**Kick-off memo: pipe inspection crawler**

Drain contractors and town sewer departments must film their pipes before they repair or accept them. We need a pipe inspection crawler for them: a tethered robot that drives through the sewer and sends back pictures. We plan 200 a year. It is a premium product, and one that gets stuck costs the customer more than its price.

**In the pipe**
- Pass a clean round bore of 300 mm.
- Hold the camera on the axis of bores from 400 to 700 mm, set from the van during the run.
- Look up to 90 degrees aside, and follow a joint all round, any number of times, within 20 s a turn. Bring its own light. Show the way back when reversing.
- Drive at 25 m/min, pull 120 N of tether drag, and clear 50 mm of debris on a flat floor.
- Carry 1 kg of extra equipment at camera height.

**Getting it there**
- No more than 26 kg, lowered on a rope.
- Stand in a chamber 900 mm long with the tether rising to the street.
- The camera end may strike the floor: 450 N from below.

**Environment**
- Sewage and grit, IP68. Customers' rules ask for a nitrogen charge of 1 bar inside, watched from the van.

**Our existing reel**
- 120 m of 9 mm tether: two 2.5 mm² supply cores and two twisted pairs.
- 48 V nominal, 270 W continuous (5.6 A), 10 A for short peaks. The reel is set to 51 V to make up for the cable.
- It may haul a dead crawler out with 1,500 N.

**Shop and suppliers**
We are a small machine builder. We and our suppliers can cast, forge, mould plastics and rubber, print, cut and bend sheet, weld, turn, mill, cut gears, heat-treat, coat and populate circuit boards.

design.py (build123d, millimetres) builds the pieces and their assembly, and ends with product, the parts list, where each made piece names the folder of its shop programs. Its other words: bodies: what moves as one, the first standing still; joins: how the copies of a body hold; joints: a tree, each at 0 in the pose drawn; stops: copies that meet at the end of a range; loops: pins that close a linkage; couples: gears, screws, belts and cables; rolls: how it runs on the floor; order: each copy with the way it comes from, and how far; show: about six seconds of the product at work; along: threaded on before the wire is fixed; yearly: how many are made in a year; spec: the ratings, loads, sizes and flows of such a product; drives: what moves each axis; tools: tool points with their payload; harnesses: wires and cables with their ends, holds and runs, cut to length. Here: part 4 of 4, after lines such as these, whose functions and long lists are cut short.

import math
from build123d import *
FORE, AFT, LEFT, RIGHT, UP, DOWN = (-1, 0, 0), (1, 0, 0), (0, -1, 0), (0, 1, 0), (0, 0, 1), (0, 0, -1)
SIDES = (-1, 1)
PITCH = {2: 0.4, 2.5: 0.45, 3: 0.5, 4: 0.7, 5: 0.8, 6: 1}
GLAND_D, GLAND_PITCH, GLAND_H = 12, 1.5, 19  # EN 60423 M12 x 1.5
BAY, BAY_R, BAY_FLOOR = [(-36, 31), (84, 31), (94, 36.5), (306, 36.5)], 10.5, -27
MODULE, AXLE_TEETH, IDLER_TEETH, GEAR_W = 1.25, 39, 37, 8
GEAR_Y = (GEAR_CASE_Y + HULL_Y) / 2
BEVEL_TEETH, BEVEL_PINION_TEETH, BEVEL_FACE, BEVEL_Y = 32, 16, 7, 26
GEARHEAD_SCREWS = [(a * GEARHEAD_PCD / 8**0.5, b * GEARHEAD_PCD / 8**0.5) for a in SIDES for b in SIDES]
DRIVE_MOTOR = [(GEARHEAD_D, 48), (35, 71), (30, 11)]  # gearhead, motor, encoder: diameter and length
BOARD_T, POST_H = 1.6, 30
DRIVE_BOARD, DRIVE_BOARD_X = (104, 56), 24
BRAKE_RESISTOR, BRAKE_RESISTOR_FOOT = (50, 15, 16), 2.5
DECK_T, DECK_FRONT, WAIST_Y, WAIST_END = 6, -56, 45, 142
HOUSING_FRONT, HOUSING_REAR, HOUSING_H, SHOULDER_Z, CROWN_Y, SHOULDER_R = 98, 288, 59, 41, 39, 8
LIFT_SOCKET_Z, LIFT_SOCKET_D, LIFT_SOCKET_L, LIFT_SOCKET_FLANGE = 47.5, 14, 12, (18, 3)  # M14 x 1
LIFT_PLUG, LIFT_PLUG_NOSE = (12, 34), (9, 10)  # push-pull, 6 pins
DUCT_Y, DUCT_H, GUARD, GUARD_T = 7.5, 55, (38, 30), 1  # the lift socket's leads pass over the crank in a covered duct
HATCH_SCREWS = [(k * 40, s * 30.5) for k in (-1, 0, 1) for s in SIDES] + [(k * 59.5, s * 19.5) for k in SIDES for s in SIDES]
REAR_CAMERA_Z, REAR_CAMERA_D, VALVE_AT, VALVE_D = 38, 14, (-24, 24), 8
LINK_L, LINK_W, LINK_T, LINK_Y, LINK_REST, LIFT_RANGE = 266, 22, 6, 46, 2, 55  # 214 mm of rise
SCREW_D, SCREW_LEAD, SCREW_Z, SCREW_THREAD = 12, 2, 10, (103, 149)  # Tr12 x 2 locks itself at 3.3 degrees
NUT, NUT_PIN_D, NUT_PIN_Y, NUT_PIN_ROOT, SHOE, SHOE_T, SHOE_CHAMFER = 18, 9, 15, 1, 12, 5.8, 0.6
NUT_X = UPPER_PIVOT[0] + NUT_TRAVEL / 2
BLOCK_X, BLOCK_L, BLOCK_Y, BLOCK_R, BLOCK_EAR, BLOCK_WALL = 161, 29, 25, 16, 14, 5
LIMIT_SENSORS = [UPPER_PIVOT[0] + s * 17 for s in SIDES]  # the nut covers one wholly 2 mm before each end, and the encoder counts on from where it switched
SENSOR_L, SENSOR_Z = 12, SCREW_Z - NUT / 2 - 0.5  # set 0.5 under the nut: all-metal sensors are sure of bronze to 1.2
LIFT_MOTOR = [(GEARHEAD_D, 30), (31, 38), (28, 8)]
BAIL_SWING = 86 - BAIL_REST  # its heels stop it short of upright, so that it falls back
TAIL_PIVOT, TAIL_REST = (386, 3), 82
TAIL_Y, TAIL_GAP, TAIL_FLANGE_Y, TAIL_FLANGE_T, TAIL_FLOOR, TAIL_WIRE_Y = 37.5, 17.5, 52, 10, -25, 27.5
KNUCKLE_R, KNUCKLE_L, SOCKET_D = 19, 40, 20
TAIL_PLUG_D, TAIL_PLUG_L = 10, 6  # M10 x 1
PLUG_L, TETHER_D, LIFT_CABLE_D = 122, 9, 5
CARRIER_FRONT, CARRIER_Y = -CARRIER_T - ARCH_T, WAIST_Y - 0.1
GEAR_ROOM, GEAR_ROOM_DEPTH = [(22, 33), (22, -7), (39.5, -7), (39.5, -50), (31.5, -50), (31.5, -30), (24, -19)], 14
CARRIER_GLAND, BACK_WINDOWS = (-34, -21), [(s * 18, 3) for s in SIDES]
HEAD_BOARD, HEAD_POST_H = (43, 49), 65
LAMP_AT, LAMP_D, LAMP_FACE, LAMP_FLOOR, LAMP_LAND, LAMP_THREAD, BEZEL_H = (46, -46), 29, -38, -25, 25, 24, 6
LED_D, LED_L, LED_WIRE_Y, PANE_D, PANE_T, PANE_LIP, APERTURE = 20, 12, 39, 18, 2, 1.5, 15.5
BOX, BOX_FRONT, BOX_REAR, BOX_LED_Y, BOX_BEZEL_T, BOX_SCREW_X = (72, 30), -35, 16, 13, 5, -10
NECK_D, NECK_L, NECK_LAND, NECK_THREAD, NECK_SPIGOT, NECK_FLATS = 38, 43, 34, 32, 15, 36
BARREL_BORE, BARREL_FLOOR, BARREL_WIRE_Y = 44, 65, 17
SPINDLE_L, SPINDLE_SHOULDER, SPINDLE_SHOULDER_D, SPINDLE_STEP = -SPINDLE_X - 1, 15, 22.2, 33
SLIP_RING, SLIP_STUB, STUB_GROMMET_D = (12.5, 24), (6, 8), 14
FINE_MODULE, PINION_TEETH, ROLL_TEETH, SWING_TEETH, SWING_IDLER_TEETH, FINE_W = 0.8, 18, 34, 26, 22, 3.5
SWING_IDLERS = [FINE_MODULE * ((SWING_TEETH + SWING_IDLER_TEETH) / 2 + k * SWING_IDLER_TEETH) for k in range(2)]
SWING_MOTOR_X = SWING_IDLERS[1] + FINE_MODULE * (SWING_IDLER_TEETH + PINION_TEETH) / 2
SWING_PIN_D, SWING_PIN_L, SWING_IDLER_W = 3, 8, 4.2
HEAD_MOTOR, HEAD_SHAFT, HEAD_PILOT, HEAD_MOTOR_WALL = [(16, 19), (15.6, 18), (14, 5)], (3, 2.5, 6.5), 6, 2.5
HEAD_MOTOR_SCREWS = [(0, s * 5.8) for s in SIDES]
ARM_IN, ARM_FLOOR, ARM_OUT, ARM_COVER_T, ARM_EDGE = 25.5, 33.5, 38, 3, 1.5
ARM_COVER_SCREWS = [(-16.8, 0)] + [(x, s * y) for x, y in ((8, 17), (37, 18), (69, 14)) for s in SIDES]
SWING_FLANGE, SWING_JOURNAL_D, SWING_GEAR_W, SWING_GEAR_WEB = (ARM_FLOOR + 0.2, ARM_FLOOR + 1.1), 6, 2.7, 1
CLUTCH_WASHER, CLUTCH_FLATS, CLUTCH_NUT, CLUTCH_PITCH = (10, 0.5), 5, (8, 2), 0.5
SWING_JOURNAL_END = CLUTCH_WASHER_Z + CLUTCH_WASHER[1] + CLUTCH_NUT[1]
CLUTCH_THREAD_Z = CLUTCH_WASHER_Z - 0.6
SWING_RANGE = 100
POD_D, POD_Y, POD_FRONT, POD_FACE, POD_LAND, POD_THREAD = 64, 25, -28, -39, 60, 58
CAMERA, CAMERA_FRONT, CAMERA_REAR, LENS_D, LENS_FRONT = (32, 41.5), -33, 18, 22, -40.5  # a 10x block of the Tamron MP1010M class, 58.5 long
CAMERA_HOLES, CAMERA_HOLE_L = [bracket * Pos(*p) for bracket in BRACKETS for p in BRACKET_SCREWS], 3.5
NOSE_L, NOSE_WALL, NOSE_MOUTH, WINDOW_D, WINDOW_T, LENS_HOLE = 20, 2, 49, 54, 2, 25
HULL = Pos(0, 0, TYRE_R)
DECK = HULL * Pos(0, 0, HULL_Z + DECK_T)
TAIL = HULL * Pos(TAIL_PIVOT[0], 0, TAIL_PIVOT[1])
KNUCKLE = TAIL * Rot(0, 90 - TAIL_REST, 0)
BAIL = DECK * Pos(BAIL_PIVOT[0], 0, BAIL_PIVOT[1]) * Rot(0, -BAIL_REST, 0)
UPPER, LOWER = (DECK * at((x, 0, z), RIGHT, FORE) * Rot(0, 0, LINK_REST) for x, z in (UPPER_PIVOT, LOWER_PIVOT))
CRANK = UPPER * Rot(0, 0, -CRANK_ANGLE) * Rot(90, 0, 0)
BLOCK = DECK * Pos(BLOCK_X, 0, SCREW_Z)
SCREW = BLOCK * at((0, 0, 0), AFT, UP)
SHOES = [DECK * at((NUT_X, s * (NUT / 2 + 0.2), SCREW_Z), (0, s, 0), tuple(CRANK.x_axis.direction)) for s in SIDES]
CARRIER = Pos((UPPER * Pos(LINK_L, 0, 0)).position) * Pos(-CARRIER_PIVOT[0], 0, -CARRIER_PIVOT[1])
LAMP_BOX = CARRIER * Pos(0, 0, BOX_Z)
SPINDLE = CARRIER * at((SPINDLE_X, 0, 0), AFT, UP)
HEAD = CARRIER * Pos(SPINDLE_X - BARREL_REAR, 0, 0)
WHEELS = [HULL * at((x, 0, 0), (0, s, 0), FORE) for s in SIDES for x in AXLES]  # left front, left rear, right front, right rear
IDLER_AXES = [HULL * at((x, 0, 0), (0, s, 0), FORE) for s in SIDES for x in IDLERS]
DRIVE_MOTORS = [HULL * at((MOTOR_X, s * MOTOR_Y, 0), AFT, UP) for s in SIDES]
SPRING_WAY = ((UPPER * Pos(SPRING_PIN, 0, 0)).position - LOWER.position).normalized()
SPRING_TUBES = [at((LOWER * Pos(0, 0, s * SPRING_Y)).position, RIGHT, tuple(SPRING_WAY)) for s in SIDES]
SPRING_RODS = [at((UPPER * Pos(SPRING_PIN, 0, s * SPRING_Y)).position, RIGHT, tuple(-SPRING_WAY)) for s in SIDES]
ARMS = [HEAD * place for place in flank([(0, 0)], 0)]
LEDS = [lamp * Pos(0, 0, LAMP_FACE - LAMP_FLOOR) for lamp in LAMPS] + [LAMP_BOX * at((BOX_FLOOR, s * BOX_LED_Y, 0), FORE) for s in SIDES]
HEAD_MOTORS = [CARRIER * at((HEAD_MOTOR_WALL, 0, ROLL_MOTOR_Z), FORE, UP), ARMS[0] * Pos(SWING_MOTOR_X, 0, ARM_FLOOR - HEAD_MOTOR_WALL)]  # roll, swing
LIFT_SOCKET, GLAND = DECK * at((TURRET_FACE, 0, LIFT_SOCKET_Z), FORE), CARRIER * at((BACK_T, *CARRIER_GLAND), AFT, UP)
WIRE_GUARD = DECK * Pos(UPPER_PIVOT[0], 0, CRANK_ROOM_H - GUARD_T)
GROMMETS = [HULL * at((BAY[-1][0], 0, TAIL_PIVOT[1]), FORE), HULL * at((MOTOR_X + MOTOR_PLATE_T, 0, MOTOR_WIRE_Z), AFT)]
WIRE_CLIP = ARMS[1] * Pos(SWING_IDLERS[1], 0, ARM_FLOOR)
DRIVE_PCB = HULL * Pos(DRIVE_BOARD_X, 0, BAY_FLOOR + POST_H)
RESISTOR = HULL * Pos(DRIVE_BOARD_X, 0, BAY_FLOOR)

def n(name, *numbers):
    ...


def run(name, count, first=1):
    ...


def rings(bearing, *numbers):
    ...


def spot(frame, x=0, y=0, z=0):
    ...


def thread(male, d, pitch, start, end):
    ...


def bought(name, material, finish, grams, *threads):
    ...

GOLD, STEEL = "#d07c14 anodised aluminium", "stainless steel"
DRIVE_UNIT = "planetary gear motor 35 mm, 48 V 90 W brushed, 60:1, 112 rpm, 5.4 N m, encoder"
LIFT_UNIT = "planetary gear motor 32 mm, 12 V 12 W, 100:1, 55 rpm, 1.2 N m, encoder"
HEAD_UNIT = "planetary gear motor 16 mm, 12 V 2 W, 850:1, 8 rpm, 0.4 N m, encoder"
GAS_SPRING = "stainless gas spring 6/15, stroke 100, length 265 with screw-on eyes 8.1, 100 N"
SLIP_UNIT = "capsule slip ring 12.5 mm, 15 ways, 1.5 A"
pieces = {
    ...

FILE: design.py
    "Brake resistor": bought("aluminium-housed wirewound resistor with leads, 12 ohm, 50 W rating", "aluminium", "gold anodised aluminium", 32),
    "Screw plug": bought("screw plug M10 x 1 x 6 with hexagon socket and captive seal, stainless", "stainless steel 316", STEEL, 6, thread(True, TAIL_PLUG_D, 1, 0, -TAIL_PLUG_L)),
    "Idler pin": bought("hardened dowel pin 8 h6 x 18, ground, 60 HRC", "bearing steel 100Cr6", "steel", 7),
    "Crank pin": bought("hardened dowel pin 8 m6 x 26, steel, ISO 8734", "bearing steel 100Cr6", "steel", 10.2),
    "Swing pin": {"bought": f"ISO2338 {SWING_PIN_D}x{SWING_PIN_L}"},
    "Bevel wheel": bought("bevel gear, module 1.25, 32 teeth, case-hardened, hub 28, bore 15 with two keyways", "case-hardening steel 16MnCr5", "blackened steel", 48),
    "Bevel pinion": bought("bevel pinion shaft, module 1.25, 16 teeth, case-hardened, ground shank 12 with D-bore 8", "case-hardening steel 16MnCr5", "blackened steel", 30),
    "Drive motor": bought(DRIVE_UNIT, "steel", "black paint", 560, *[thread(False, 3, PITCH[3], (*p, 0), (*p, -7)) for p in GEARHEAD_SCREWS]),
    "Drive motor shaft": bought(DRIVE_UNIT, "steel C45", "steel", 10),
    "Lift motor": bought(LIFT_UNIT, "steel", "zinc steel", 260, *[thread(False, 3, PITCH[3], (*p, 0), (*p, -7)) for p in GEARHEAD_SCREWS]),
    "Lift motor shaft": bought(LIFT_UNIT, "steel C45", "steel", 10),
    "Head motor": bought(HEAD_UNIT, "steel", "zinc steel", 42, *[thread(False, 2, PITCH[2], (*p, 0), (*p, -4.8)) for p in HEAD_MOTOR_SCREWS]),
    "Head motor shaft": bought(HEAD_UNIT, "steel C45", "steel", 0.7),
    "Gas spring tube": bought(GAS_SPRING, "stainless steel 316", STEEL, 70),
    "Gas spring rod": bought(GAS_SPRING, "stainless steel 316", "chrome", 36),
    "Slip ring body": bought(SLIP_UNIT, "PBT-GF30", "black plastic", 6),
    "Slip ring stub": bought(SLIP_UNIT, "PBT-GF30", "black plastic", 2),
    **{name: bought("large washer DIN 440 M6, 6.6 x 22 x 2, stainless", "stainless steel 304", STEEL, 5.4) for name in ("Wheel washer", "Shaft washer")},
    "Grommet": bought("slit push-in rubber grommet, hole 8, bore 3", "rubber EPDM", "black rubber", 0.4),
    "Stub grommet": bought("slit push-in rubber grommet, hole 14, bore 6", "rubber EPDM", "black rubber", 1),
    "Arm grommet": bought("push-in rubber grommet, hole 6, bore 4", "rubber EPDM", "black rubber", 0.1),
    "Cable clip": bought("push-in nylon cable clip, barbed, hole 3, bundle 2.5", "PA6", "white plastic", 0.1),
    "Eye spacer": bought("nylon spacer sleeve 8.2 x 14 x 6", "PA6", "grey plastic", 0.7),
    "Pivot bush": bought("flanged plain bush 8 x 10 x 5.5, flange 15, plastic", "acetal (POM)", "dark grey plastic", 0.4),
    "Steady bush": bought("flanged plain bush 8 x 10 x 7.5, flange 15, plastic", "acetal (POM)", "dark grey plastic", 0.4),
    **{name: bought(f"male-female hexagon standoff M3 x {h} + 6, brass", "brass", "brass", round(0.22 * h), thread(True, 3, PITCH[3], 0, -6), thread(False, 3, PITCH[3], h, h - 6))
       for name, h in (("Standoff", POST_H), ("Long standoff", HEAD_POST_H))},
    "Gland": bought("brass cable gland M12 x 1.5, cable 3 to 6.5 mm, IP68, black nickel, with O-ring", "brass", "blackened steel", 15, thread(True, GLAND_D, GLAND_PITCH, 0, -6)),
    "Lift socket": bought("gas-tight push-pull bulkhead socket, 6 pins, 5 A, IP68, M14 x 1, with O-ring and leads, black chrome", "brass", "blackened steel", 14,
                          thread(True, LIFT_SOCKET_D, 1, 0, -LIFT_SOCKET_L)),
    "Lift plug": bought("push-pull cable plug with spring latch, 6 pins, 5 A, IP68, cable 5 mm, black chrome", "brass", "blackened steel", 20),
    "Fill valve": bought("nitrogen fill valve M8 x 1 with seal and cap", "brass", "nickel", 8, thread(True, VALVE_D, 1, 0, -6)),
    "Limit sensor": bought("inductive proximity sensor M5 x 0.5, short body, 12 V NPN, all-metal (factor 1), 1.5 mm", "stainless steel 303", STEEL, 2, thread(True, 5, 0.5, 0, -DECK_T)),
    "Rear camera": bought("sealed bulkhead camera M14 x 1 with LEDs, 12 V 1 W, IP68", "stainless steel 316", "black plastic", 18, thread(True, REAR_CAMERA_D, 1, 0, -14)),
    "Tail socket": bought("underwater bulkhead socket, 6 pins, 10 A, M20 x 1, with seal", "stainless steel 316", STEEL, 70, thread(True, SOCKET_D, 1, 0, -10), thread(True, 26, 1.5, 3, 17)),
    "Tether plug": bought("underwater tether plug, 6 pins, 10 A, with locking sleeve and 2 kN aramid grip", "stainless steel 316", STEEL, 300, thread(False, 26, 1.5, 0, 15)),
    "LED module": bought("LED spot module 20 mm with lens and driver, 12 V 3 W", "aluminium", "chrome", 6),
    "Lamp pane": bought("toughened glass disc 18 x 2", "glass", "clear", 1.3),
    "Window": bought("sapphire window 54 x 2", "glass", "clear", 18),
    "Zoom camera": bought("10x zoom block camera, 32 x 41.5 x 58.5, 12 V 3.5 W", "PC", "black plastic", 77,
                          *[thread(False, 2, PITCH[2], tuple(spot(hole)), tuple(spot(hole, z=-CAMERA_HOLE_L))) for hole in CAMERA_HOLES]),
}
# Threads between made pieces
pieces["Gear trunnion"]["threads"] = [thread(True, SWING_JOURNAL_D, CLUTCH_PITCH, CLUTCH_THREAD_Z, SWING_JOURNAL_END)]
pieces["Neck"]["threads"] = [thread(True, NECK_THREAD, 1, 8, NECK_SPIGOT)]
pieces["Lamp bezel"]["threads"] = [thread(True, LAMP_THREAD, 1, -5.4, -9)]
pieces["Carrier"]["threads"] = [thread(False, NECK_THREAD, 1, (CARRIER_FRONT + 6.5, 0, 0), (-GEAR_ROOM_DEPTH, 0, 0)),
                                *[thread(False, LAMP_THREAD, 1, *((LAMP_FACE + x, s * LAMP_AT[0], LAMP_AT[1]) for x in (4, 11))) for s in SIDES]]
pieces["Pod"]["threads"] = [thread(True, POD_THREAD, 1, (POD_FACE, 0, 0), (POD_FRONT - 6.3, 0, 0))]
pieces["Nose"]["threads"] = [thread(False, POD_THREAD, 1, 5, 12.5)]

# ---- Bodies, joints and gearing
bodies, joints, couples, loops, drives = {"hull": ["Hull-1"]}, [], [], [], []


def joint(name, on, members, place, axis=RIGHT, kind="hinge", **more):
    bodies[name] = members
    joints.append({"name": name, "type": kind, "on": on, "moves": name, "at": spot(place), "axis": list(axis), **more})


def mesh(follows, drive, ratio, follower, driver):
    couples.append({"follows": follows, "drive": drive, "ratio": ratio, "between": [follower, driver]})


def wheel(k):
    return [f"{name}-{k}" for name in ("Axle gear", "Gear key", "Axle circlip", "Rim", "Tyre", "Wheel collar", "Wheel washer", "Wheel screw")] + run("Axle bearing inner", 2, 2 * k - 1)


HANDS = [(1, -1, "left"), (2, 1, "right")]
for k, s, hand in HANDS:
    joint(f"{hand} wheels", "hull", wheel(2 * k) + [f"Rear axle-{k}", f"Bevel wheel-{k}", f"Bevel shim-{k}", *run("Bevel key", 2, 2 * k - 1)], WHEELS[2 * k - 1] * Pos(0, 0, GEAR_Y))
    joint(f"{hand} front wheel", "hull", wheel(2 * k - 1) + [f"Front axle-{k}"], WHEELS[2 * k - 2] * Pos(0, 0, GEAR_Y))
    joint(f"{hand} motor", "hull", [f"Drive motor shaft-{k}", f"Bevel pinion-{k}", f"Pinion circlip-{k}", f"Pinion washer-{k}"], DRIVE_MOTORS[k - 1], AFT)
    mesh(f"{hand} motor", f"{hand} wheels", s * BEVEL_TEETH / BEVEL_PINION_TEETH, f"Bevel pinion-{k}", f"Bevel wheel-{k}")
    train = [(f"{hand} wheels", f"Axle gear-{2 * k}", AXLE_TEETH)]
    for i in range(5 * k, 5 * k - 5, -1):
        joint(f"idler {i}", "hull", [f"Idler-{i}", f"Idler bearing-{i}"], IDLER_AXES[i - 1] * Pos(0, 0, GEAR_Y))
        train.append((f"idler {i}", f"Idler-{i}", IDLER_TEETH))
    train.append((f"{hand} front wheel", f"Axle gear-{2 * k - 1}", AXLE_TEETH))
    for driver, follower in zip(train, train[1:]):
        mesh(follower[0], driver[0], -driver[2] / follower[2], follower[1], driver[1])
    drives.append({"joint": f"{hand} wheels", "by": [f"Drive motor-{k}", f"Drive motor shaft-{k}"], "rated": 10, "peak": 16, "speed": 336})

joint("lift", "hull", ["Lift shaft-1", "Crank-1", "Crank pin-1", *run("Upper link", 2), *run("Shaft washer", 2), *run("Shaft screw", 2), *run("Spring pivot", 2),
                       *n("Eye spacer", 3, 4), *n("Pivot bush", 5, 6)], UPPER, range=[0, LIFT_RANGE])
joint("carrier", "lift", ["Carrier-1", "Back plate-1", "Back seal-1", *run("Back screw", 6), "Motor can-1", "Can seal-1", *run("Can screw", 4), "Fill valve-2", "Gland-1",
                          "Head board-1", *run("Long standoff", 4), *run("Board screw", 4, 9), *run("Carrier pivot", 4), "Lamp box-1", "Box O-ring-1", *run("Box screw", 2),
                          "Box bezel-1", "Bezel seal-1", *run("Bezel screw", 2), *run("Lamp bezel", 2), *run("Lamp O-ring", 2), *run("LED module", 4), *run("Lamp pane", 4),
                          "Neck-1", "Neck O-ring-1", "Roll seal-1", "Roll X-ring-1", "Roll bearing outer-1", "Roll tail bearing outer-1", "Slip ring stub-1", "Head motor-1",
                          "Stub grommet-1", *n("Head motor screw", 1, 2), *run("Back dowel", 2), *run("Pane O-ring", 4), *run("Pane ring", 4)], UPPER * Pos(LINK_L, 0, 0))
for k, s, hand in HANDS:
    joint(f"{hand} lower link", "hull", [f"Lower link-{k}", *n("Pivot bush", k, k + 2)], LOWER * Pos(0, 0, s * LINK_Y))
    loops.append({"between": [f"{hand} lower link", "carrier"], "at": spot(LOWER, LINK_L, 0, s * LINK_Y), "axis": RIGHT})
    joint(f"{hand} spring tube", "hull", [f"Gas spring tube-{k}"], SPRING_TUBES[k - 1])
    joint(f"{hand} spring rod", f"{hand} spring tube", [f"Gas spring rod-{k}"], SPRING_RODS[k - 1], SPRING_WAY, "slide")
    loops.append({"between": [f"{hand} spring rod", "lift"], "at": spot(SPRING_RODS[k - 1]), "axis": RIGHT})
joint("lift nut", "hull", ["Lift nut-1"], DECK * Pos(NUT_X, 0, SCREW_Z), FORE, "slide")
for k, s, hand in HANDS:
    joint(f"{hand} shoe", "lift", [f"Crank shoe-{k}"], SHOES[k - 1], CRANK.x_axis.direction, "slide")
    loops.append({"between": [f"{hand} shoe", "lift nut"], "at": spot(SHOES[k - 1], z=SHOE_T / 2), "axis": RIGHT})
joint("lift screw", "hull", ["Lift screw-1", "Lift circlip-1", "Lift motor shaft-1", "Screw bearing inner-1", *run("Thrust bearing inner", 2)], SCREW, AFT)
mesh("lift screw", "lift nut", 360 / SCREW_LEAD, "Lift screw-1", "Lift nut-1")
joint("head roll", "carrier", ["Spindle-1", "Roll bearing inner-1", "Roll tail bearing inner-1", "Spindle circlip-1", "Roll gear-1", "Slip ring body-1",
                               "Roll clutch shim-1", "Roll clutch spring-1", "Clutch plate-1", "Roll clutch lining-1", "Snap ring-1", *run("Arm dowel", 4), *run("Wiper washer", 2),
                               "Head barrel-1", "Spindle O-ring-1", *run("Spindle screw", 4), *run("Fork arm", 2), *run("Arm O-ring", 2), *run("Arm cover", 2), *run("Arm seal", 2),
                               *run("Arm screw", 8), *run("Arm cover screw", 2 * len(ARM_COVER_SCREWS)), *run("Swing bearing outer", 2), *run("Swing pin", 2), "Head motor-2",
                               *n("Head motor screw", 3, 4), "Arm grommet-1", "Cable clip-1", *run("Swing X-ring", 2)], SPINDLE, AFT)
joint("roll motor", "carrier", ["Head motor shaft-1", "Head pinion-1"], HEAD_MOTORS[0], AFT)
mesh("roll motor", "head roll", -ROLL_TEETH / PINION_TEETH, "Head pinion-1", "Roll gear-1")
joint("head swing", "head roll", ["Pod-1", "Gear trunnion-1", "Wire trunnion-1", *run("Trunnion O-ring", 2), *run("Trunnion set screw", 2), *run("Swing bearing inner", 2),
                                  "Swing clutch lining-1", "Swing gear-1", "Swing clutch spring-1", "Clutch washer-1", "Clutch nut-1", "Lamp mask-1", *run("Mask screw", 2), "Window O-ring-1",
                                  "Zoom camera-1", *run("Camera bracket", 2), *run("Camera screw", 4), "Ring board-1", *run("Pod screw", 2), "Nose O-ring-1", "Nose-1", "Window-1"],
      HEAD, range=[-SWING_RANGE, SWING_RANGE])
for k, x in enumerate(SWING_IDLERS, 1):
    joint(f"swing idler {k}", "head roll", [f"Swing idler-{k}"], ARMS[0] * Pos(x, 0, ARM_FLOOR))
joint("swing motor", "head roll", ["Head motor shaft-2", "Head pinion-2"], HEAD_MOTORS[1])
mesh("swing idler 1", "head swing", -SWING_TEETH / SWING_IDLER_TEETH, "Swing idler-1", "Swing gear-1")
mesh("swing idler 2", "swing idler 1", -1, "Swing idler-2", "Swing idler-1")
mesh("swing motor", "swing idler 2", -SWING_IDLER_TEETH / PINION_TEETH, "Head pinion-2", "Swing idler-2")
# The knuckle follows the tether's pull; its O-rings only damp it.
joint("tail swivel", "hull", ["Knuckle-1", "Tail socket-1", "Tether plug-1"], TAIL, range=[TAIL_REST - 90, TAIL_REST], holds_by="load")
joint("bail", "hull", ["Bail-1"], BAIL, LEFT, range=[0, BAIL_SWING], holds_by="hand")
drives += [
    # 1.2 N m on Tr12 x 2 at 26% pushes 970 N, 24 mm under the shaft; the gas springs add 6 N m. The bridge's current limit sets the peak.
    {"joint": "lift", "by": ["Lift motor-1", "Lift motor shaft-1"], "rated": 23, "peak": 34, "speed": 4},
    # The slip clutches set the head's peaks.
    {"joint": "head roll", "by": ["Head motor-1", "Head motor shaft-1"], "rated": 0.7, "peak": 0.9, "speed": 25},
    {"joint": "head swing", "by": ["Head motor-2", "Head motor shaft-2"], "rated": 0.5, "peak": 0.7, "speed": 33},
]

joins = [
    *[[f"Axle bearing inner-{k}", f"{('Front', 'Rear')[(k - 1) // 2 % 2]} axle-{(k + 3) // 4}", "press"] for k in range(1, 9)],
    *[[f"Axle seal-{k}", f"Seal carrier-{k}", "press"] for k in range(1, 5)],
    *[[f"{name}-{k}", f"{('Rear', 'Front')[k % 2]} axle-{(k + 1) // 2}", how] for k in range(1, 5) for name, how in (("Axle circlip", "snap"), ("Axle gear", "press"))],
    *[[f"Tyre-{k}", f"Rim-{k}", "glue"] for k in range(1, 5)],
    *[[f"Idler pin-{k}", "Hull-1", "press"] for k in range(1, 11)],
    *[[f"Idler bearing-{k}", f"Idler-{k}", "press"] for k in range(1, 11)],
    *[[copy, host, "press"] for name, count, host in (("Pinion bearing", 4, "Motor plate-1"), ("Motor dowel", 2, "Hull-1"), ("Back dowel", 2, "Carrier-1"),
                                                      ("Arm dowel", 4, "Head barrel-1"), ("Block dowel", 2, "Deck-1")) for copy in run(name, count)],
    *[[f"Pivot bush-{k}", f"{'Upper' if k > 4 else 'Lower'} link-{2 - k % 2}", "press"] for k in range(1, 7)],
    *[[f"{name}-{k}", host.format(k), "press"] for k in (1, 2) for name, host in (
        ("Lift bush", "Rear housing-1"), ("Swing bearing outer", "Fork arm-{}"), ("Swing pin", "Fork arm-1"))],
    *[[f"Head pinion-{k}", f"Head motor shaft-{k}", "glue"] for k in (1, 2)],
    *[[f"{a}-1", f"{b}-1", "press"] for a, b in (
        ("Steady bush", "Steady"), ("Crank pin", "Crank"), ("Crank pin", "Lift shaft"), ("Roll seal", "Neck"), ("Roll bearing outer", "Neck"), ("Roll tail bearing outer", "Neck"),
        ("Screw bearing outer", "Thrust cap"))],
    ["Lift plug-1", "Lift socket-1", "snap"], ["Lift circlip-1", "Lift screw-1", "snap"],
    ["Grommet-1", "Hull-1", "press"], ["Grommet-2", "Motor plate-1", "press"], ["Arm grommet-1", "Fork arm-2", "press"], ["Cable clip-1", "Fork arm-2", "press"],
    ["Stub grommet-1", "Back plate-1", "press"], ["Slip ring stub-1", "Stub grommet-1", "press"],
    *[[f"Pinion circlip-{k}", f"Bevel pinion-{k}", "snap"] for k in (1, 2)], ["Spindle circlip-1", "Spindle-1", "snap"], ["Snap ring-1", "Spindle-1", "snap"],
    ["Slip ring body-1", "Spindle-1", "glue"],
    *[[f"LED module-{k}", "Carrier-1" if k < 3 else "Lamp box-1", "glue"] for k in range(1, 5)],
]


# ---- Order of assembly
def put(what, way=None, travel=40, **more):
    return {"put": [what] if isinstance(what, str) else what, **({"from": list(way), "travel": travel} if way else {}), **more}


def group(name, steps, way=None, travel=40, **more):
    """Built aside, then put on as one."""
    return [{"group": name, "steps": steps}, put(f"@{name}", way, travel, **more)]


def gear_side(k, s, hand):
    out, inside, axles = (0, s, 0), (0, -s, 0), (2 * k - 1, 2 * k)
    steps = [put(run("Idler pin", 5, 5 * k - 4), out)]
    for i in range(5 * k - 4, 5 * k + 1):
        steps += group(f"idler {i}", [put(f"Idler-{i}"), put(f"Idler bearing-{i}", out)], out)
    for w, end in zip(axles, ("Front", "Rear")):
        steps += group(f"axle {w}", [put(f"{end} axle-{k}"), put(f"Gear key-{w}", FORE), put(f"Axle gear-{w}", inside),
                                     put(rings("Axle bearing", 2 * w - 1), inside), put(rings("Axle bearing", 2 * w), out, 60)], out)
    return steps + [
        put(f"Cover seal-{k}", out),
        *group(f"{hand} cover", [put(f"Side cover-{k}"), put(n("Carrier O-ring", *axles), out), put(n("Seal carrier", *axles), out), put(n("Axle X-ring", *axles), out),
                                 put(run("Carrier screw", 6, 6 * k - 5), inside)], out, 60),
        put(run("Cover screw", 14, 14 * k - 13), out, 60), put(n("Axle seal", *axles), out),
        *[put(copy, path=[[0, -s * 20, 0], [0, 0, 70]]) for copy in (f"Bevel shim-{k}", *n("Bevel key", *axles), f"Bevel wheel-{k}", *n("Axle circlip", *axles))]]


def sides(*steps):
    """Each (name, count) from the left, then from the right."""
    return [put(run(name, count, (k - 1) * count + 1), (0, s, 0), 70) for k, s, _ in HANDS for name, count in steps]


def with_rings(name, copy, seals, over, way, travel=50):
    return group(name, [put(copy), *[put(seal, over) for seal in seals]], way, travel)


def lift_bush(k, s, hand):
    return with_rings(f"{hand} lift bush", f"Lift bush-{k}", [*run("Lift seal", 2, 2 * k - 1), f"Lift bush O-ring-{k}"], (0, s, 0), (0, s, 0))


drive_unit = [put("Motor plate-1"), put(n("Pinion bearing", 1, 3), FORE), put(n("Pinion bearing", 2, 4), AFT), put("Grommet-2", AFT), put(run("Pinion washer", 2), AFT),
              put(run("Bevel pinion", 2), AFT, 60), put(run("Pinion circlip", 2), FORE), *[put([f"Drive motor-{k}", f"Drive motor shaft-{k}"], FORE) for k in (1, 2)],
              put(run("Drive motor screw", 8), AFT, 60)]
# The socket's lead is drawn out through the knuckle's open cross bore, and the right pin is threaded over it.
tail = [put("Tail bracket-1"), *group("knuckle", [put("Knuckle-1"), put("Tail socket-1", KNUCKLE.z_axis.direction)], UP, 60),
        *[step for k, s, hand in HANDS for step in with_rings(f"{hand} tail pin", f"Tail pin-{k}", [f"Tail neck O-ring-{k}", *n("Tail O-ring", 2 * k, 2 * k - 1)],
                                                              (0, -s, 0), (0, s, 0))],
        *sides(("Tail pin screw", 2)), put("Tail seal-1", FORE)]
lift_drive = [put("Bearing block-1"), put(["Lift motor-1", "Lift motor shaft-1"], AFT), put(run("Lift motor screw", 4), FORE, 50), put(rings("Thrust bearing", 2), FORE),
              put("Lift screw-1", FORE), put(rings("Thrust bearing", 1), FORE, 90), put("Thrust shim-1", FORE, 90),
              *group("thrust cap", [put("Thrust cap-1"), put(rings("Screw bearing", 1), FORE)], FORE, 80),
              put(run("Thrust cap screw", 2), FORE, 80), put("Lift circlip-1", FORE, 70), put("Lift nut-1", FORE, 70, lead=SCREW_LEAD, at=spot(SCREW)), *sides(("Crank shoe", 1)),
              *group("steady", [put("Steady-1"), put("Steady bush-1", AFT)], FORE)]
fork_way = CRANK.x_axis.direction
# The lift socket's leads are laid in their duct and covered on the bench, while the housing is empty and lies on its back.
housing = [put("Rear housing-1"), put("Lift socket-1", FORE), put("Wire guard-1", DOWN, 60), put(run("Guard screw", 2), DOWN, 60),
           *lift_bush(*HANDS[1]), put("Crank-1", DOWN, 60), put("Lift shaft-1", LEFT, 120), *lift_bush(*HANDS[0]),
           put("Crank pin-1", fork_way, 70), put(["Rear camera-1", "Fill valve-1"], AFT), put("Housing seal-1", DOWN)]
deck = [put("Deck-1"), put(run("Block dowel", 2), UP), put(run("Limit sensor", 2), DOWN), *group("lift drive", lift_drive, UP),
        put(run("Block screw", 4) + run("Steady screw", 2), UP), put(run("Standoff", 4, 5), UP),
        *group("housing", housing, path=[list(-SHOE * fork_way), [0, 0, 60]]), put(run("Deck screw", 2), DOWN), put("Control board-1", UP), put(run("Board screw", 4, 5), UP)]
left_arm = [put("Fork arm-1"), put(rings("Swing bearing", 1), LEFT), put(run("Swing pin", 2), LEFT), put(["Arm O-ring-1", "Swing X-ring-1"], RIGHT), put("Wiper washer-1", RIGHT),
            put(["Head motor-2", "Head motor shaft-2"], RIGHT), put(n("Head motor screw", 3, 4), LEFT), put("Head pinion-2", LEFT)]
right_arm = [put("Fork arm-2"), put(rings("Swing bearing", 2), RIGHT), put(["Arm O-ring-2", "Swing X-ring-2", "Arm grommet-1"], LEFT), put("Wiper washer-2", LEFT),
             put("Cable clip-1", RIGHT)]
swing_clutch = [put("Gear trunnion-1"), put("Trunnion O-ring-1", RIGHT),
                *[put(f"{name}-1", LEFT) for name in ("Swing clutch lining", "Swing gear", "Swing clutch spring", "Clutch washer", "Clutch nut")]]
camera = [put("Zoom camera-1"), put("Camera bracket-1", UP), put(n("Camera screw", 1, 2), UP), put("Camera bracket-2", DOWN), put(n("Camera screw", 3, 4), DOWN)]
# The slip ring's leads are laid while the barrel is open at both sides, and the swing motor is plugged before its arm goes on.
head = [put("Head barrel-1"), *sides(("Arm dowel", 2)),
        *group("spindle", [put("Spindle-1"), put("Spindle O-ring-1", FORE), put(["Slip ring body-1", "Slip ring stub-1"], AFT)], AFT), put(run("Spindle screw", 4), AFT, 100),
        *group("left arm", left_arm, LEFT, 60), put(run("Arm screw", 4), LEFT, 70), *group("right arm", right_arm, RIGHT), put(run("Arm screw", 4, 5), RIGHT, 70),
        put("Pod-1", FORE, 70), *group("gear trunnion", swing_clutch, LEFT, 50), *with_rings("wire trunnion", "Wire trunnion-1", ["Trunnion O-ring-2"], LEFT, RIGHT),
        put(run("Trunnion set screw", 2), FORE, 50), put("Swing idler-1", LEFT), put("Swing idler-2", LEFT),
        *group("camera", camera, FORE, 70), put(run("Pod screw", 2), FORE), put("Ring board-1", FORE), put("Lamp mask-1", FORE), put(run("Mask screw", 2), FORE), put("Nose O-ring-1", FORE),
        *with_rings("nose", "Nose-1", ["Window O-ring-1", "Window-1"], AFT, FORE), *sides(("Arm seal", 1), ("Arm cover", 1), ("Arm cover screw", len(ARM_COVER_SCREWS))),
        *group("neck", [put("Neck-1"), put("Roll X-ring-1", FORE), put(rings("Roll bearing", 1), FORE), put("Roll seal-1", FORE), put(rings("Roll tail bearing", 1), AFT),
                        put("Neck O-ring-1", AFT)], AFT, 100),
        *[put(f"{name}-1", AFT) for name in ("Spindle circlip", "Roll clutch shim", "Roll clutch spring", "Clutch plate", "Roll clutch lining", "Roll gear", "Snap ring")]]
glazing = ("Pane O-ring", "Lamp pane", "Pane ring")
lamp_box = [put("Lamp box-1"), put(n("LED module", 3, 4), FORE), put("Box O-ring-1", DOWN)]
back = [put("Back plate-1"), put(["Head motor-1", "Head motor shaft-1"], AFT), put(n("Head motor screw", 1, 2), FORE), put("Head pinion-1", FORE), put("Gland-1", AFT, 60),
        put(run("Long standoff", 4), AFT, 60)]
carrier = [put("Carrier-1"), put(run("Back dowel", 2), AFT), put(n("LED module", 1, 2), FORE), *group("lamp box", lamp_box, UP), put(run("Box screw", 2), UP), put("Bezel seal-1", FORE),
           *group("box bezel", [put("Box bezel-1"), *[put(n(name, 3, 4), AFT) for name in glazing]], FORE), put(run("Bezel screw", 2), FORE),
           *[step for k in (1, 2) for step in with_rings(f"lamp {k}", f"Lamp bezel-{k}", [f"{name}-{k}" for name in (*glazing, "Lamp O-ring")], AFT, FORE)],
           *group("head", head, FORE, 60), put("Back seal-1", AFT), *group("back", back, AFT), put(run("Back screw", 6), AFT, 90),
           put("Stub grommet-1", AFT, 80), put("Head board-1", AFT), put(run("Board screw", 4, 9), AFT),
           *group("can", [put("Motor can-1"), put("Can seal-1", FORE), put("Fill valve-2", AFT)], AFT, 90), put(run("Can screw", 4), AFT, 110)]
order = [
    put("Hull-1"), put("Grommet-1", path=[[-12, 0, 0], [0, 0, 60]]), *gear_side(*HANDS[0]), *gear_side(*HANDS[1]),
    *group("drive unit", drive_unit, path=[[-7.5, 0, 0], [0, 0, 80]]), put(run("Motor dowel", 2), UP, 80), put(run("Motor plate screw", 4), UP, 80),
    put("Brake resistor-1", UP, 80), put(run("Resistor screw", 2), UP, 80), put(run("Standoff", 4), UP, 80), put("Drive board-1", UP, 60), put(run("Board screw", 4), UP, 60),
    *group("tail", tail, AFT), put(run("Tail screw", 4), AFT, 110), *sides(("Screw plug", 1)),
    put("Deck seal-1", UP), *group("deck", deck, UP), put(run("Stern screw", 2), UP, 60),
    put(run("Housing screw", 6) + run("Toe screw", 2), UP, 80),
    put("Hood seal-1", UP, 70), put("Hood-1", path=[[0, 0, 3], [-20, 0, 0], [0, 0, 70]]), put(run("Hood screw", 6), UP, 80),
    put("Accessory post-1", UP, 60), put(run("Post screw", 2), UP, 60), put("Bail-1", UP), *sides(("Bail pivot", 1)),
    *[step for k, s, hand in HANDS for step in group(f"{hand} upper link", [put(f"Upper link-{k}"), put(f"Pivot bush-{4 + k}", (0, -s, 0))], (0, s, 0), 70)],
    *sides(("Shaft washer", 1), ("Shaft screw", 1)), *group("carrier", carrier, FORE, 120), put("Carrier pivot-3", LEFT, 70), put("Carrier pivot-4", RIGHT, 70),
    *[step for k, s, hand in HANDS for step in (
        *group(f"{hand} lower link", [put(f"Lower link-{k}"), put(n("Pivot bush", k, k + 2), (0, -s, 0))], (0, s, 0), 70), put(f"Carrier pivot-{k}", (0, s, 0), 70),
        put(n("Eye spacer", k, k + 2), (0, s, 0), 70), put([f"Gas spring tube-{k}", f"Gas spring rod-{k}"], (0, s, 0), 70),
        put([f"Base pivot-{k}", f"Spring pivot-{k}"], (0, s, 0), 70))],
    put("Lift plug-1", FORE, 15), put("Hatch seal-1", UP, 70), put("Hatch-1", UP, 70), put(run("Hatch screw", len(HATCH_SCREWS)), UP, 70), put("Skid-1", DOWN), put(run("Skid screw", 6), DOWN),
    *sides(("Wheel collar", 2)),
    *[step for k in range(1, 5) for step in group(f"wheel {k}", [put(f"Rim-{k}"), put(f"Tyre-{k}", LEFT, 50)], LEFT if k < 3 else RIGHT)],
    *sides(("Wheel washer", 2), ("Wheel screw", 2)), put("Tether plug-1", KNUCKLE.z_axis.direction),
]


def motor_pins(motor):
    return [f"{motor}_1", f"{motor}_2", "+3V3", "GND", f"{motor}_A", f"{motor}_B"]


POWER, DATA, BRAKE = ["+48V_IN", "GND"], ["BUS_A", "BUS_B", "VIDEO_P", "VIDEO_N"], ["+48V", "BRAKE"]
LINK, LIFT_CORES = ["+12V", "GND"] + DATA, ["+12V", "GND", "BUS_A", "BUS_B", "FRONT_VIDEO", "FRONT_RETURN"]
LINK_WAYS = 8  # two stay empty, so that the link fits no motor's socket
FUSED_CORES = ["HEAD_12V"] + LIFT_CORES[1:]
LIMITS, REAR_VIEW = ["AUX_12V", "GND", "LIFT_UP", "AUX_12V", "GND", "LIFT_DOWN"], ["AUX_12V", "GND", "REAR_VIDEO"]
LAMP_PINS = [[f"{place}_12V", "LAMP"] for place in ("LEG", "LEG", "BOX", "BOX")]
CAMERA_PINS, RING_PINS = ["POD_12V", "GND", "FRONT_VIDEO", "ZOOM"], ["POD_12V", "RING", "GND", "SDA", "SCL"]
SLIP_WAYS = motor_pins("SWING") + CAMERA_PINS + RING_PINS
COLOURS = ["red", "black", "white", "blue", "yellow", "green", "orange", "brown", "violet", "grey", "pink", "turquoise", "white-black", "white-red", "white-blue"]


def socket(board_name, ref, **more):
    return {"board": f"{board_name} board-1", "ref": ref, **more}


def lead(copy, point, out, row=RIGHT, by="lead", **more):
    return {"on": copy, "by": by, "at": point, "out": list(out), "row": row, **more}


def taped(copy, point, along, by="tape"):
    return {"by": by, "on": copy, "at": point, "along": along}


def wires(nets, start, end, gauge, amps=0.02, first=1, other=1):
    """One wire a net, pin after pin; the first two carry the current."""
    return [[net, f"{start}.{first + k}", f"{end}.{other + k}", f"AWG{gauge} {COLOURS[first + k - 1]} PTFE", amps if k < 2 else 0.02] for k, net in enumerate(nets)]


def pigtail(name, after, plug, unit, nets, gauge, amps, way):
    return {"name": name, "after": after, "ends": {"plug": plug, "unit": unit}, "runs": [["plug", *way, "unit"]], "wires": wires(nets, "plug", "unit", gauge, amps)}


def lamp_lead(k, start, glued, way):
    plug = socket("Head", f"J{3 + k}", after="Head board-1", fitted_in_place=True, keyed="all four are alike")
    return {**pigtail(f"Lamp {k}", "@lamp 2", plug, lead(f"LED module-{k}", start, AFT, UP), LAMP_PINS[k - 1], 30, 0.25, way),
            "holds": {"glue": taped("Carrier-1", spot(CARRIER, 1 - GEAR_ROOM_DEPTH, *glued), UP, "glue")}}


# Rails: 48 V from the reel, rated 5.6 A, by the tether and tail wires to the drive board. Its program holds the steady draw to 5.2 A, 265 W at 51 V;
#        peaks reach 8.6 A, fused at 10 A. The reel's stop button cuts this rail.
#        The reel gives 51 V; 120 m of tether drop 4 V on the level and 9 V at full pull. Bus and video have a twisted pair each.
#        Above 55 V a chopper switches the brake resistor in, J6, and takes the motors' 4.6 A. Without it the surge diode holds 68 V; the converter bears 75, all else 100.
#        12 V from the drive board's converter by the link to the control board, and through a 2.5 A fuse and the lift cable to the head board.
#        With all at work and the lift at its 1.5 A limit it gives 3.5 A; it limits at 4.6 A or more.
#        Thin wires have fuses of their own: 0.5 A for rear camera and limit sensors, 0.75 A for each pair of lamps and for the pod.
#        3.3 V, 0.1 A from a step-down converter on drive, control and head board, for controller, bus driver and encoders.
# Bus: RS-485, with an SM712 TVS array wherever it comes in from outside: the drive board's J2, the control board's J5 and the head board's J1.
# Video: the control board picks a camera with its return, and a differential driver sends it down the pair, which shares no core with the supply.
# Wheel motors and encoders: the drive board's two MOSFET bridges, J4 and J5, by their own leads; shorted, they brake. A comparator holds each to 3.8 A.
# Lift motor and encoder: the control board's DRV8871, J3, a JST PH. Limit sensors: its J2, a JST GH, so that neither plug fits the other's socket.
# Rear camera: the control board's J4 and video switch.
# Roll motor and encoder: the head board's DRV8871, J2. Four lamps: its Q1, J4 to J7.
# Swing motor and encoder, zoom camera and LED ring: the head board's second DRV8871, UART and Q2, J3, through the slip ring.
# Gravity sensor on the ring board: the head board's I2C, J3. Against the hull's, it gives roll and swing their zero at power-up and after a clutch has slipped.
# Gas charge: a 30 bar sensor on the control board watches the hull, another on the head board the carrier and head.
TAIL_WAY, TRUNNION_WAY = KNUCKLE.z_axis.direction, [spot(HEAD, 5, ARM_OUT - 1), spot(HEAD, 0, ARM_IN), spot(HEAD, 0, 20), spot(HEAD, 0, 18.3, -5)]
harnesses = [
    {"name": "Tether",
     "ends": {"plug": {"on": "Tail socket-1", "drawn": "Tether plug-1", "by": "M23 6", "at": spot(KNUCKLE, z=KNUCKLE_L + 3 + PLUG_L), "out": list(TAIL_WAY)},
              "reel": {"by": "open", "body": "tail swivel", "at": [505, 0, 383], "out": [-0.95, 0, -0.3]}},
     "runs": [["plug", 170, [425, 0, 326], [471, 0, 370], "reel"]],
     "cables": [{"kind": "2x2.5 + 4x0.14 screened cable, black PUR with aramid", "d": TETHER_D, "from": "plug", "to": "reel",
                 "cores": [[net, str(k + 1), str(k + 1), COLOURS[k] + " 0.14 mm2" * (k > 1), 5.6 if k < 2 else 0.02] for k, net in enumerate(POWER + DATA)]}]},
    {"name": "Tail", "after": "Tail socket-1",
     "ends": {"tail": lead("Tail socket-1", spot(KNUCKLE, z=KNUCKLE_L - 10), -TAIL_WAY, pitch=1.4),
              "power": socket("Drive", "J1", fitted_in_place=True), "data": socket("Drive", "J2", fitted_in_place=True)},
     "holds": {**{name: {"by": f"Grommet-{k + 1}", "at": spot(GROMMETS[k], z=-2), "along": FORE} for k, name in enumerate(("stern", "plate"))},
               "motor": taped("Drive motor-2", spot(HULL, 132, 8, 17), FORE)},
     "runs": [{"via": ["tail", 156, spot(KNUCKLE, z=8), spot(TAIL, 0, 9), spot(TAIL, 0, 21), spot(TAIL, -9, TAIL_WIRE_Y), spot(TAIL, -40, TAIL_WIRE_Y), spot(TAIL, -49, 14),
                       spot(TAIL, -58), "stern"], "cover": "braid"},
              {"via": ["stern", 59, "plate", 125, "motor"], "cover": "twisted"}, ["motor", 82, "power"], {"via": ["motor", 82, "data"], "cover": "twisted"}],
     "wires": wires(POWER, "tail", "power", 20, 5.6) + wires(DATA, "tail", "data", 26, first=3)},
    *[pigtail(f"{hand.capitalize()} motor", "Drive board-1", socket("Drive", f"J{3 + k}", keyed="by label"),
              lead(f"Drive motor-{k}", spot(DRIVE_MOTORS[k - 1], z=-sum(length for _, length in DRIVE_MOTOR)), FORE), motor_pins(hand.upper()), 22, 2.3, [62]) for k, _, hand in HANDS],
    pigtail("Brake resistor", "Drive board-1", socket("Drive", "J6"), lead("Brake resistor-1", spot(RESISTOR, -BRAKE_RESISTOR[0] / 2, 0, BRAKE_RESISTOR[2] / 2), FORE), BRAKE, 18, 4.6,
            [95, spot(DRIVE_PCB, -DRIVE_BOARD[0] / 2 - 4, -4)]),
    {"name": "Link", "after": "Drive board-1",
     "ends": {"drive": socket("Drive", "J3"), "control": socket("Control", "J1", after="Stern screw-1")},
     "holds": {name: taped("Hull-1", spot(HULL, x, BAY[-1][1] - 2, 27), AFT) for name, x in (("front", 130), ("rear", 228))},
     "runs": [{"via": ["drive", 130, spot(HULL, 50, 27, 30), "front", 100, "rear", 125, spot(DECK, 262, 26), spot(DECK, 262, 17, 50), "control"], "cover": "twisted"}],
     "wires": wires(LINK, "drive", "control", 22, 3.5)},
    {"name": "Limits", "after": "Control board-1",
     "ends": {"plug": socket("Control", "J2"),
              **{name: lead(f"Limit sensor-{k + 1}", spot(DECK, LIMIT_SENSORS[k], 0, SENSOR_Z - SENSOR_L), DOWN) for k, name in enumerate(("up", "down"))}},
     "holds": {name: taped("Deck-1", spot(DECK, x, -26, -DECK_T - 1.4), FORE) for name, x in (("front", 175), ("rear", 235))},
     "runs": [["plug", 95, spot(DECK, 261, -17, 40), spot(DECK, 262, -26), "rear", 62, "front", 85, spot(DECK, 130, -16, -16), "up"], ["front", 50, "down"]],
     "wires": wires(LIMITS[:3], "plug", "up", 28) + wires(LIMITS[3:], "plug", "down", 28, first=4)},

    pigtail("Lift motor", "Control board-1", socket("Control", "J3"),
            lead("Lift motor-1", spot(BLOCK, BLOCK_L + sum(length for _, length in LIFT_MOTOR) - 4, 0, LIFT_MOTOR[-1][0] / 2), UP), motor_pins("LIFT"), 26, 1.5, [48]),
    pigtail("Rear camera", "Toe screw-1", socket("Control", "J4"), lead("Rear camera-1", spot(DECK, HOUSING_REAR - 14, 0, REAR_CAMERA_Z), FORE), REAR_VIEW, 28, 0.1,
            [55, spot(DECK, 250, 1, 52)]),
    pigtail("Lift socket", "Lift socket-1", socket("Control", "J5", after="Control board-1", fitted_in_place=True),
            lead("Lift socket-1", spot(LIFT_SOCKET, z=-LIFT_SOCKET_L), AFT, pitch=1.3), FUSED_CORES, 24, 1.8,
            [100, *[spot(WIRE_GUARD, s * GUARD[0] / 2, 0, GUARD_T + 2) for s in (1, 0, -1)]]),
    {"name": "Lift cable", "after": "Head board-1",
     "ends": {"rear": {"on": "Lift socket-1", "drawn": "Lift plug-1", "by": "push-pull 6", "at": spot(LIFT_SOCKET, z=LIFT_SOCKET_FLANGE[1] + LIFT_PLUG[1]), "out": FORE,
                       "after": "Lift plug-1"},
              "front": {"by": "strip", "body": "carrier", "at": spot(GLAND, z=2), "along": FORE}, "head": socket("Head", "J1", fitted_in_place=True)},
     "holds": {"gland": {"by": "Gland-1", "at": spot(GLAND, z=GLAND_H - 5), "along": FORE}},
     "runs": [["rear", 215, [5, -4, 199], [-35, -22, 190], [-80, -36, 152], "gland", 12, "front"],
              ["front", 115, spot(CARRIER, -7, -31, -18), spot(CARRIER, -7, -19, -7), spot(CARRIER, 3, *BACK_WINDOWS[0]), "head"]],
     "wires": wires(["HEAD_12V>+12V"] + LIFT_CORES[1:], "front", "head", 24, 1.8),
     "cables": [{"kind": "6x0.25 robot cable, three twisted pairs, black PUR", "d": LIFT_CABLE_D, "from": "rear", "to": "front",
                 "cores": [[net, str(k + 1), str(k + 1), COLOURS[k], 1.8 if k < 2 else 0.02] for k, net in enumerate(FUSED_CORES)]}]},
    pigtail("Roll motor", "Head board-1", socket("Head", "J2"), lead("Head motor-1", spot(HEAD_MOTORS[0], z=-sum(length for _, length in HEAD_MOTOR)), AFT),
            motor_pins("ROLL"), 30, 0.2, [25]),
    pigtail("Slip ring", "Head board-1", socket("Head", "J3", fitted_in_place=True), lead("Slip ring stub-1", spot(SPINDLE, z=SPINDLE_L + SLIP_STUB[1]), AFT, pitch=0.4), SLIP_WAYS, 30, 0.2, [66]),
    *[lamp_lead(k, spot(CARRIER, LAMP_FLOOR, s * (LED_WIRE_Y - 0.5), LAMP_AT[1]), (s * 30, -15),
                [102, spot(CARRIER, 20, s * 18), spot(CARRIER, 0, s * 19, -2), "glue", 48, spot(CARRIER, -9, s * 35, -36)]) for k, s, _ in HANDS],
    *[lamp_lead(k + 2, spot(LEDS[k + 1]), (s * 17, 21),
                [96, spot(CARRIER, 20, s * 18, 7), spot(CARRIER, 0, s * 19, 8), "glue", 66.5, spot(CARRIER, -10, s * 6, 30), spot(CARRIER, BOX_SCREW_X, s, 40),
                 spot(LAMP_BOX, BOX_SCREW_X, s, -6), spot(LAMP_BOX, -16, s * 3)]) for k, s, _ in HANDS],
    {"name": "Head", "after": "@spindle",
     "ends": {"ring": lead("Slip ring body-1", spot(SPINDLE, z=SPINDLE_L - SLIP_RING[1]), FORE, pitch=0.5),
              "motor": lead("Head motor-2", spot(HEAD_MOTORS[1], z=-sum(length for _, length in HEAD_MOTOR)), RIGHT, UP, "JST SH 6"),
              "camera": lead("Zoom camera-1", spot(HEAD, CAMERA_REAR, -4, -4), AFT, UP, "JST SH 4", fitted_in_place=True), "leds": socket("Ring", "J1", out=AFT)},
     "holds": {"barrel": {"at": spot(HEAD, BARREL_FLOOR, BARREL_WIRE_Y), "along": FORE},
               "arm": {"by": "Cable clip-1", "at": spot(WIRE_CLIP, z=2), "along": FORE},
               "duct": {**taped("Pod-1", spot(HEAD, -25, 19.5, -9.5), FORE, "glue"), "after": "@wire trunnion"}},
     "runs": [["ring", 105, spot(SPINDLE), "barrel", 40, "motor"],
              ["barrel", 39, spot(HEAD, SWING_MOTOR_X, ARM_FLOOR - 2), "arm"],
              ["arm", 120, *TRUNNION_WAY, spot(HEAD, 8, 18.5, -9), spot(HEAD, 20, 17.5, -9), spot(HEAD, 23, 6, -6), "camera"],
              ["arm", 100, *TRUNNION_WAY, spot(HEAD, -8, 18.5, -9), "duct", 20, "leds"]],
     "wires": wires(motor_pins("SWING"), "ring", "motor", 30, 0.2) + wires(CAMERA_PINS, "ring", "camera", 30, 0.3, 7) + wires(RING_PINS, "ring", "leds", 30, 0.1, 11)},
]

product = {
    "name": "Pipe inspection crawler",
    "yearly": 200,
    "pieces": pieces,
    "bodies": bodies,
    "joins": joins,
    "joints": joints,
    "loops": loops,
    "couples": couples,
    "stops": [{"joint": "tail swivel", "at": angle, "between": ["Knuckle-1", "Tail bracket-1"]} for angle in (TAIL_REST - 90, TAIL_REST)]
             + [{"joint": "bail", "at": angle, "between": ["Bail-1", "Rear housing-1"]} for angle in (0, BAIL_SWING)],
    "drives": drives,
    "tools": [{"on": "Window-1", "at": spot(HEAD, POD_FRONT - NOSE_L), "payload_kg": 0}, {"on": "Lamp box-1", "at": spot(LAMP_BOX, BOX_SCREW_X, 0, BOX[1] / 2), "payload_kg": 1}],
    "rolls": {"along": FORE, "wheels": [["left front wheel", "Tyre-1"], ["left wheels", "Tyre-2"], ["right front wheel", "Tyre-3"], ["right wheels", "Tyre-4"]]},
    "harnesses": harnesses,
    "order": order,
    "show": [{"move": {"roll": 400}, "seconds": 1.5}, {"light": True, "seconds": 0.3}, {"move": {"lift": LIFT_RANGE}, "seconds": 1.5},
             {"move": {"head swing": 90}, "seconds": 0.8}, {"move": {"head roll": 360}, "seconds": 2, "steady": True},
             {"move": {"head swing": 0, "lift": 0}, "seconds": 1.2}, {"move": {"roll": 0}, "seconds": 1.2}],
    "spec": {"grams": 23000, "volts": 48, "watts": 270, "ip": 68,
             "loads": [{"on": "Tail bracket-1", "newtons": 1500, "way": AFT, "at": spot(TAIL)}, {"in": "Hull-1", "bar": 1}, {"joint": "lift", "newton_metres": 120}]},
}
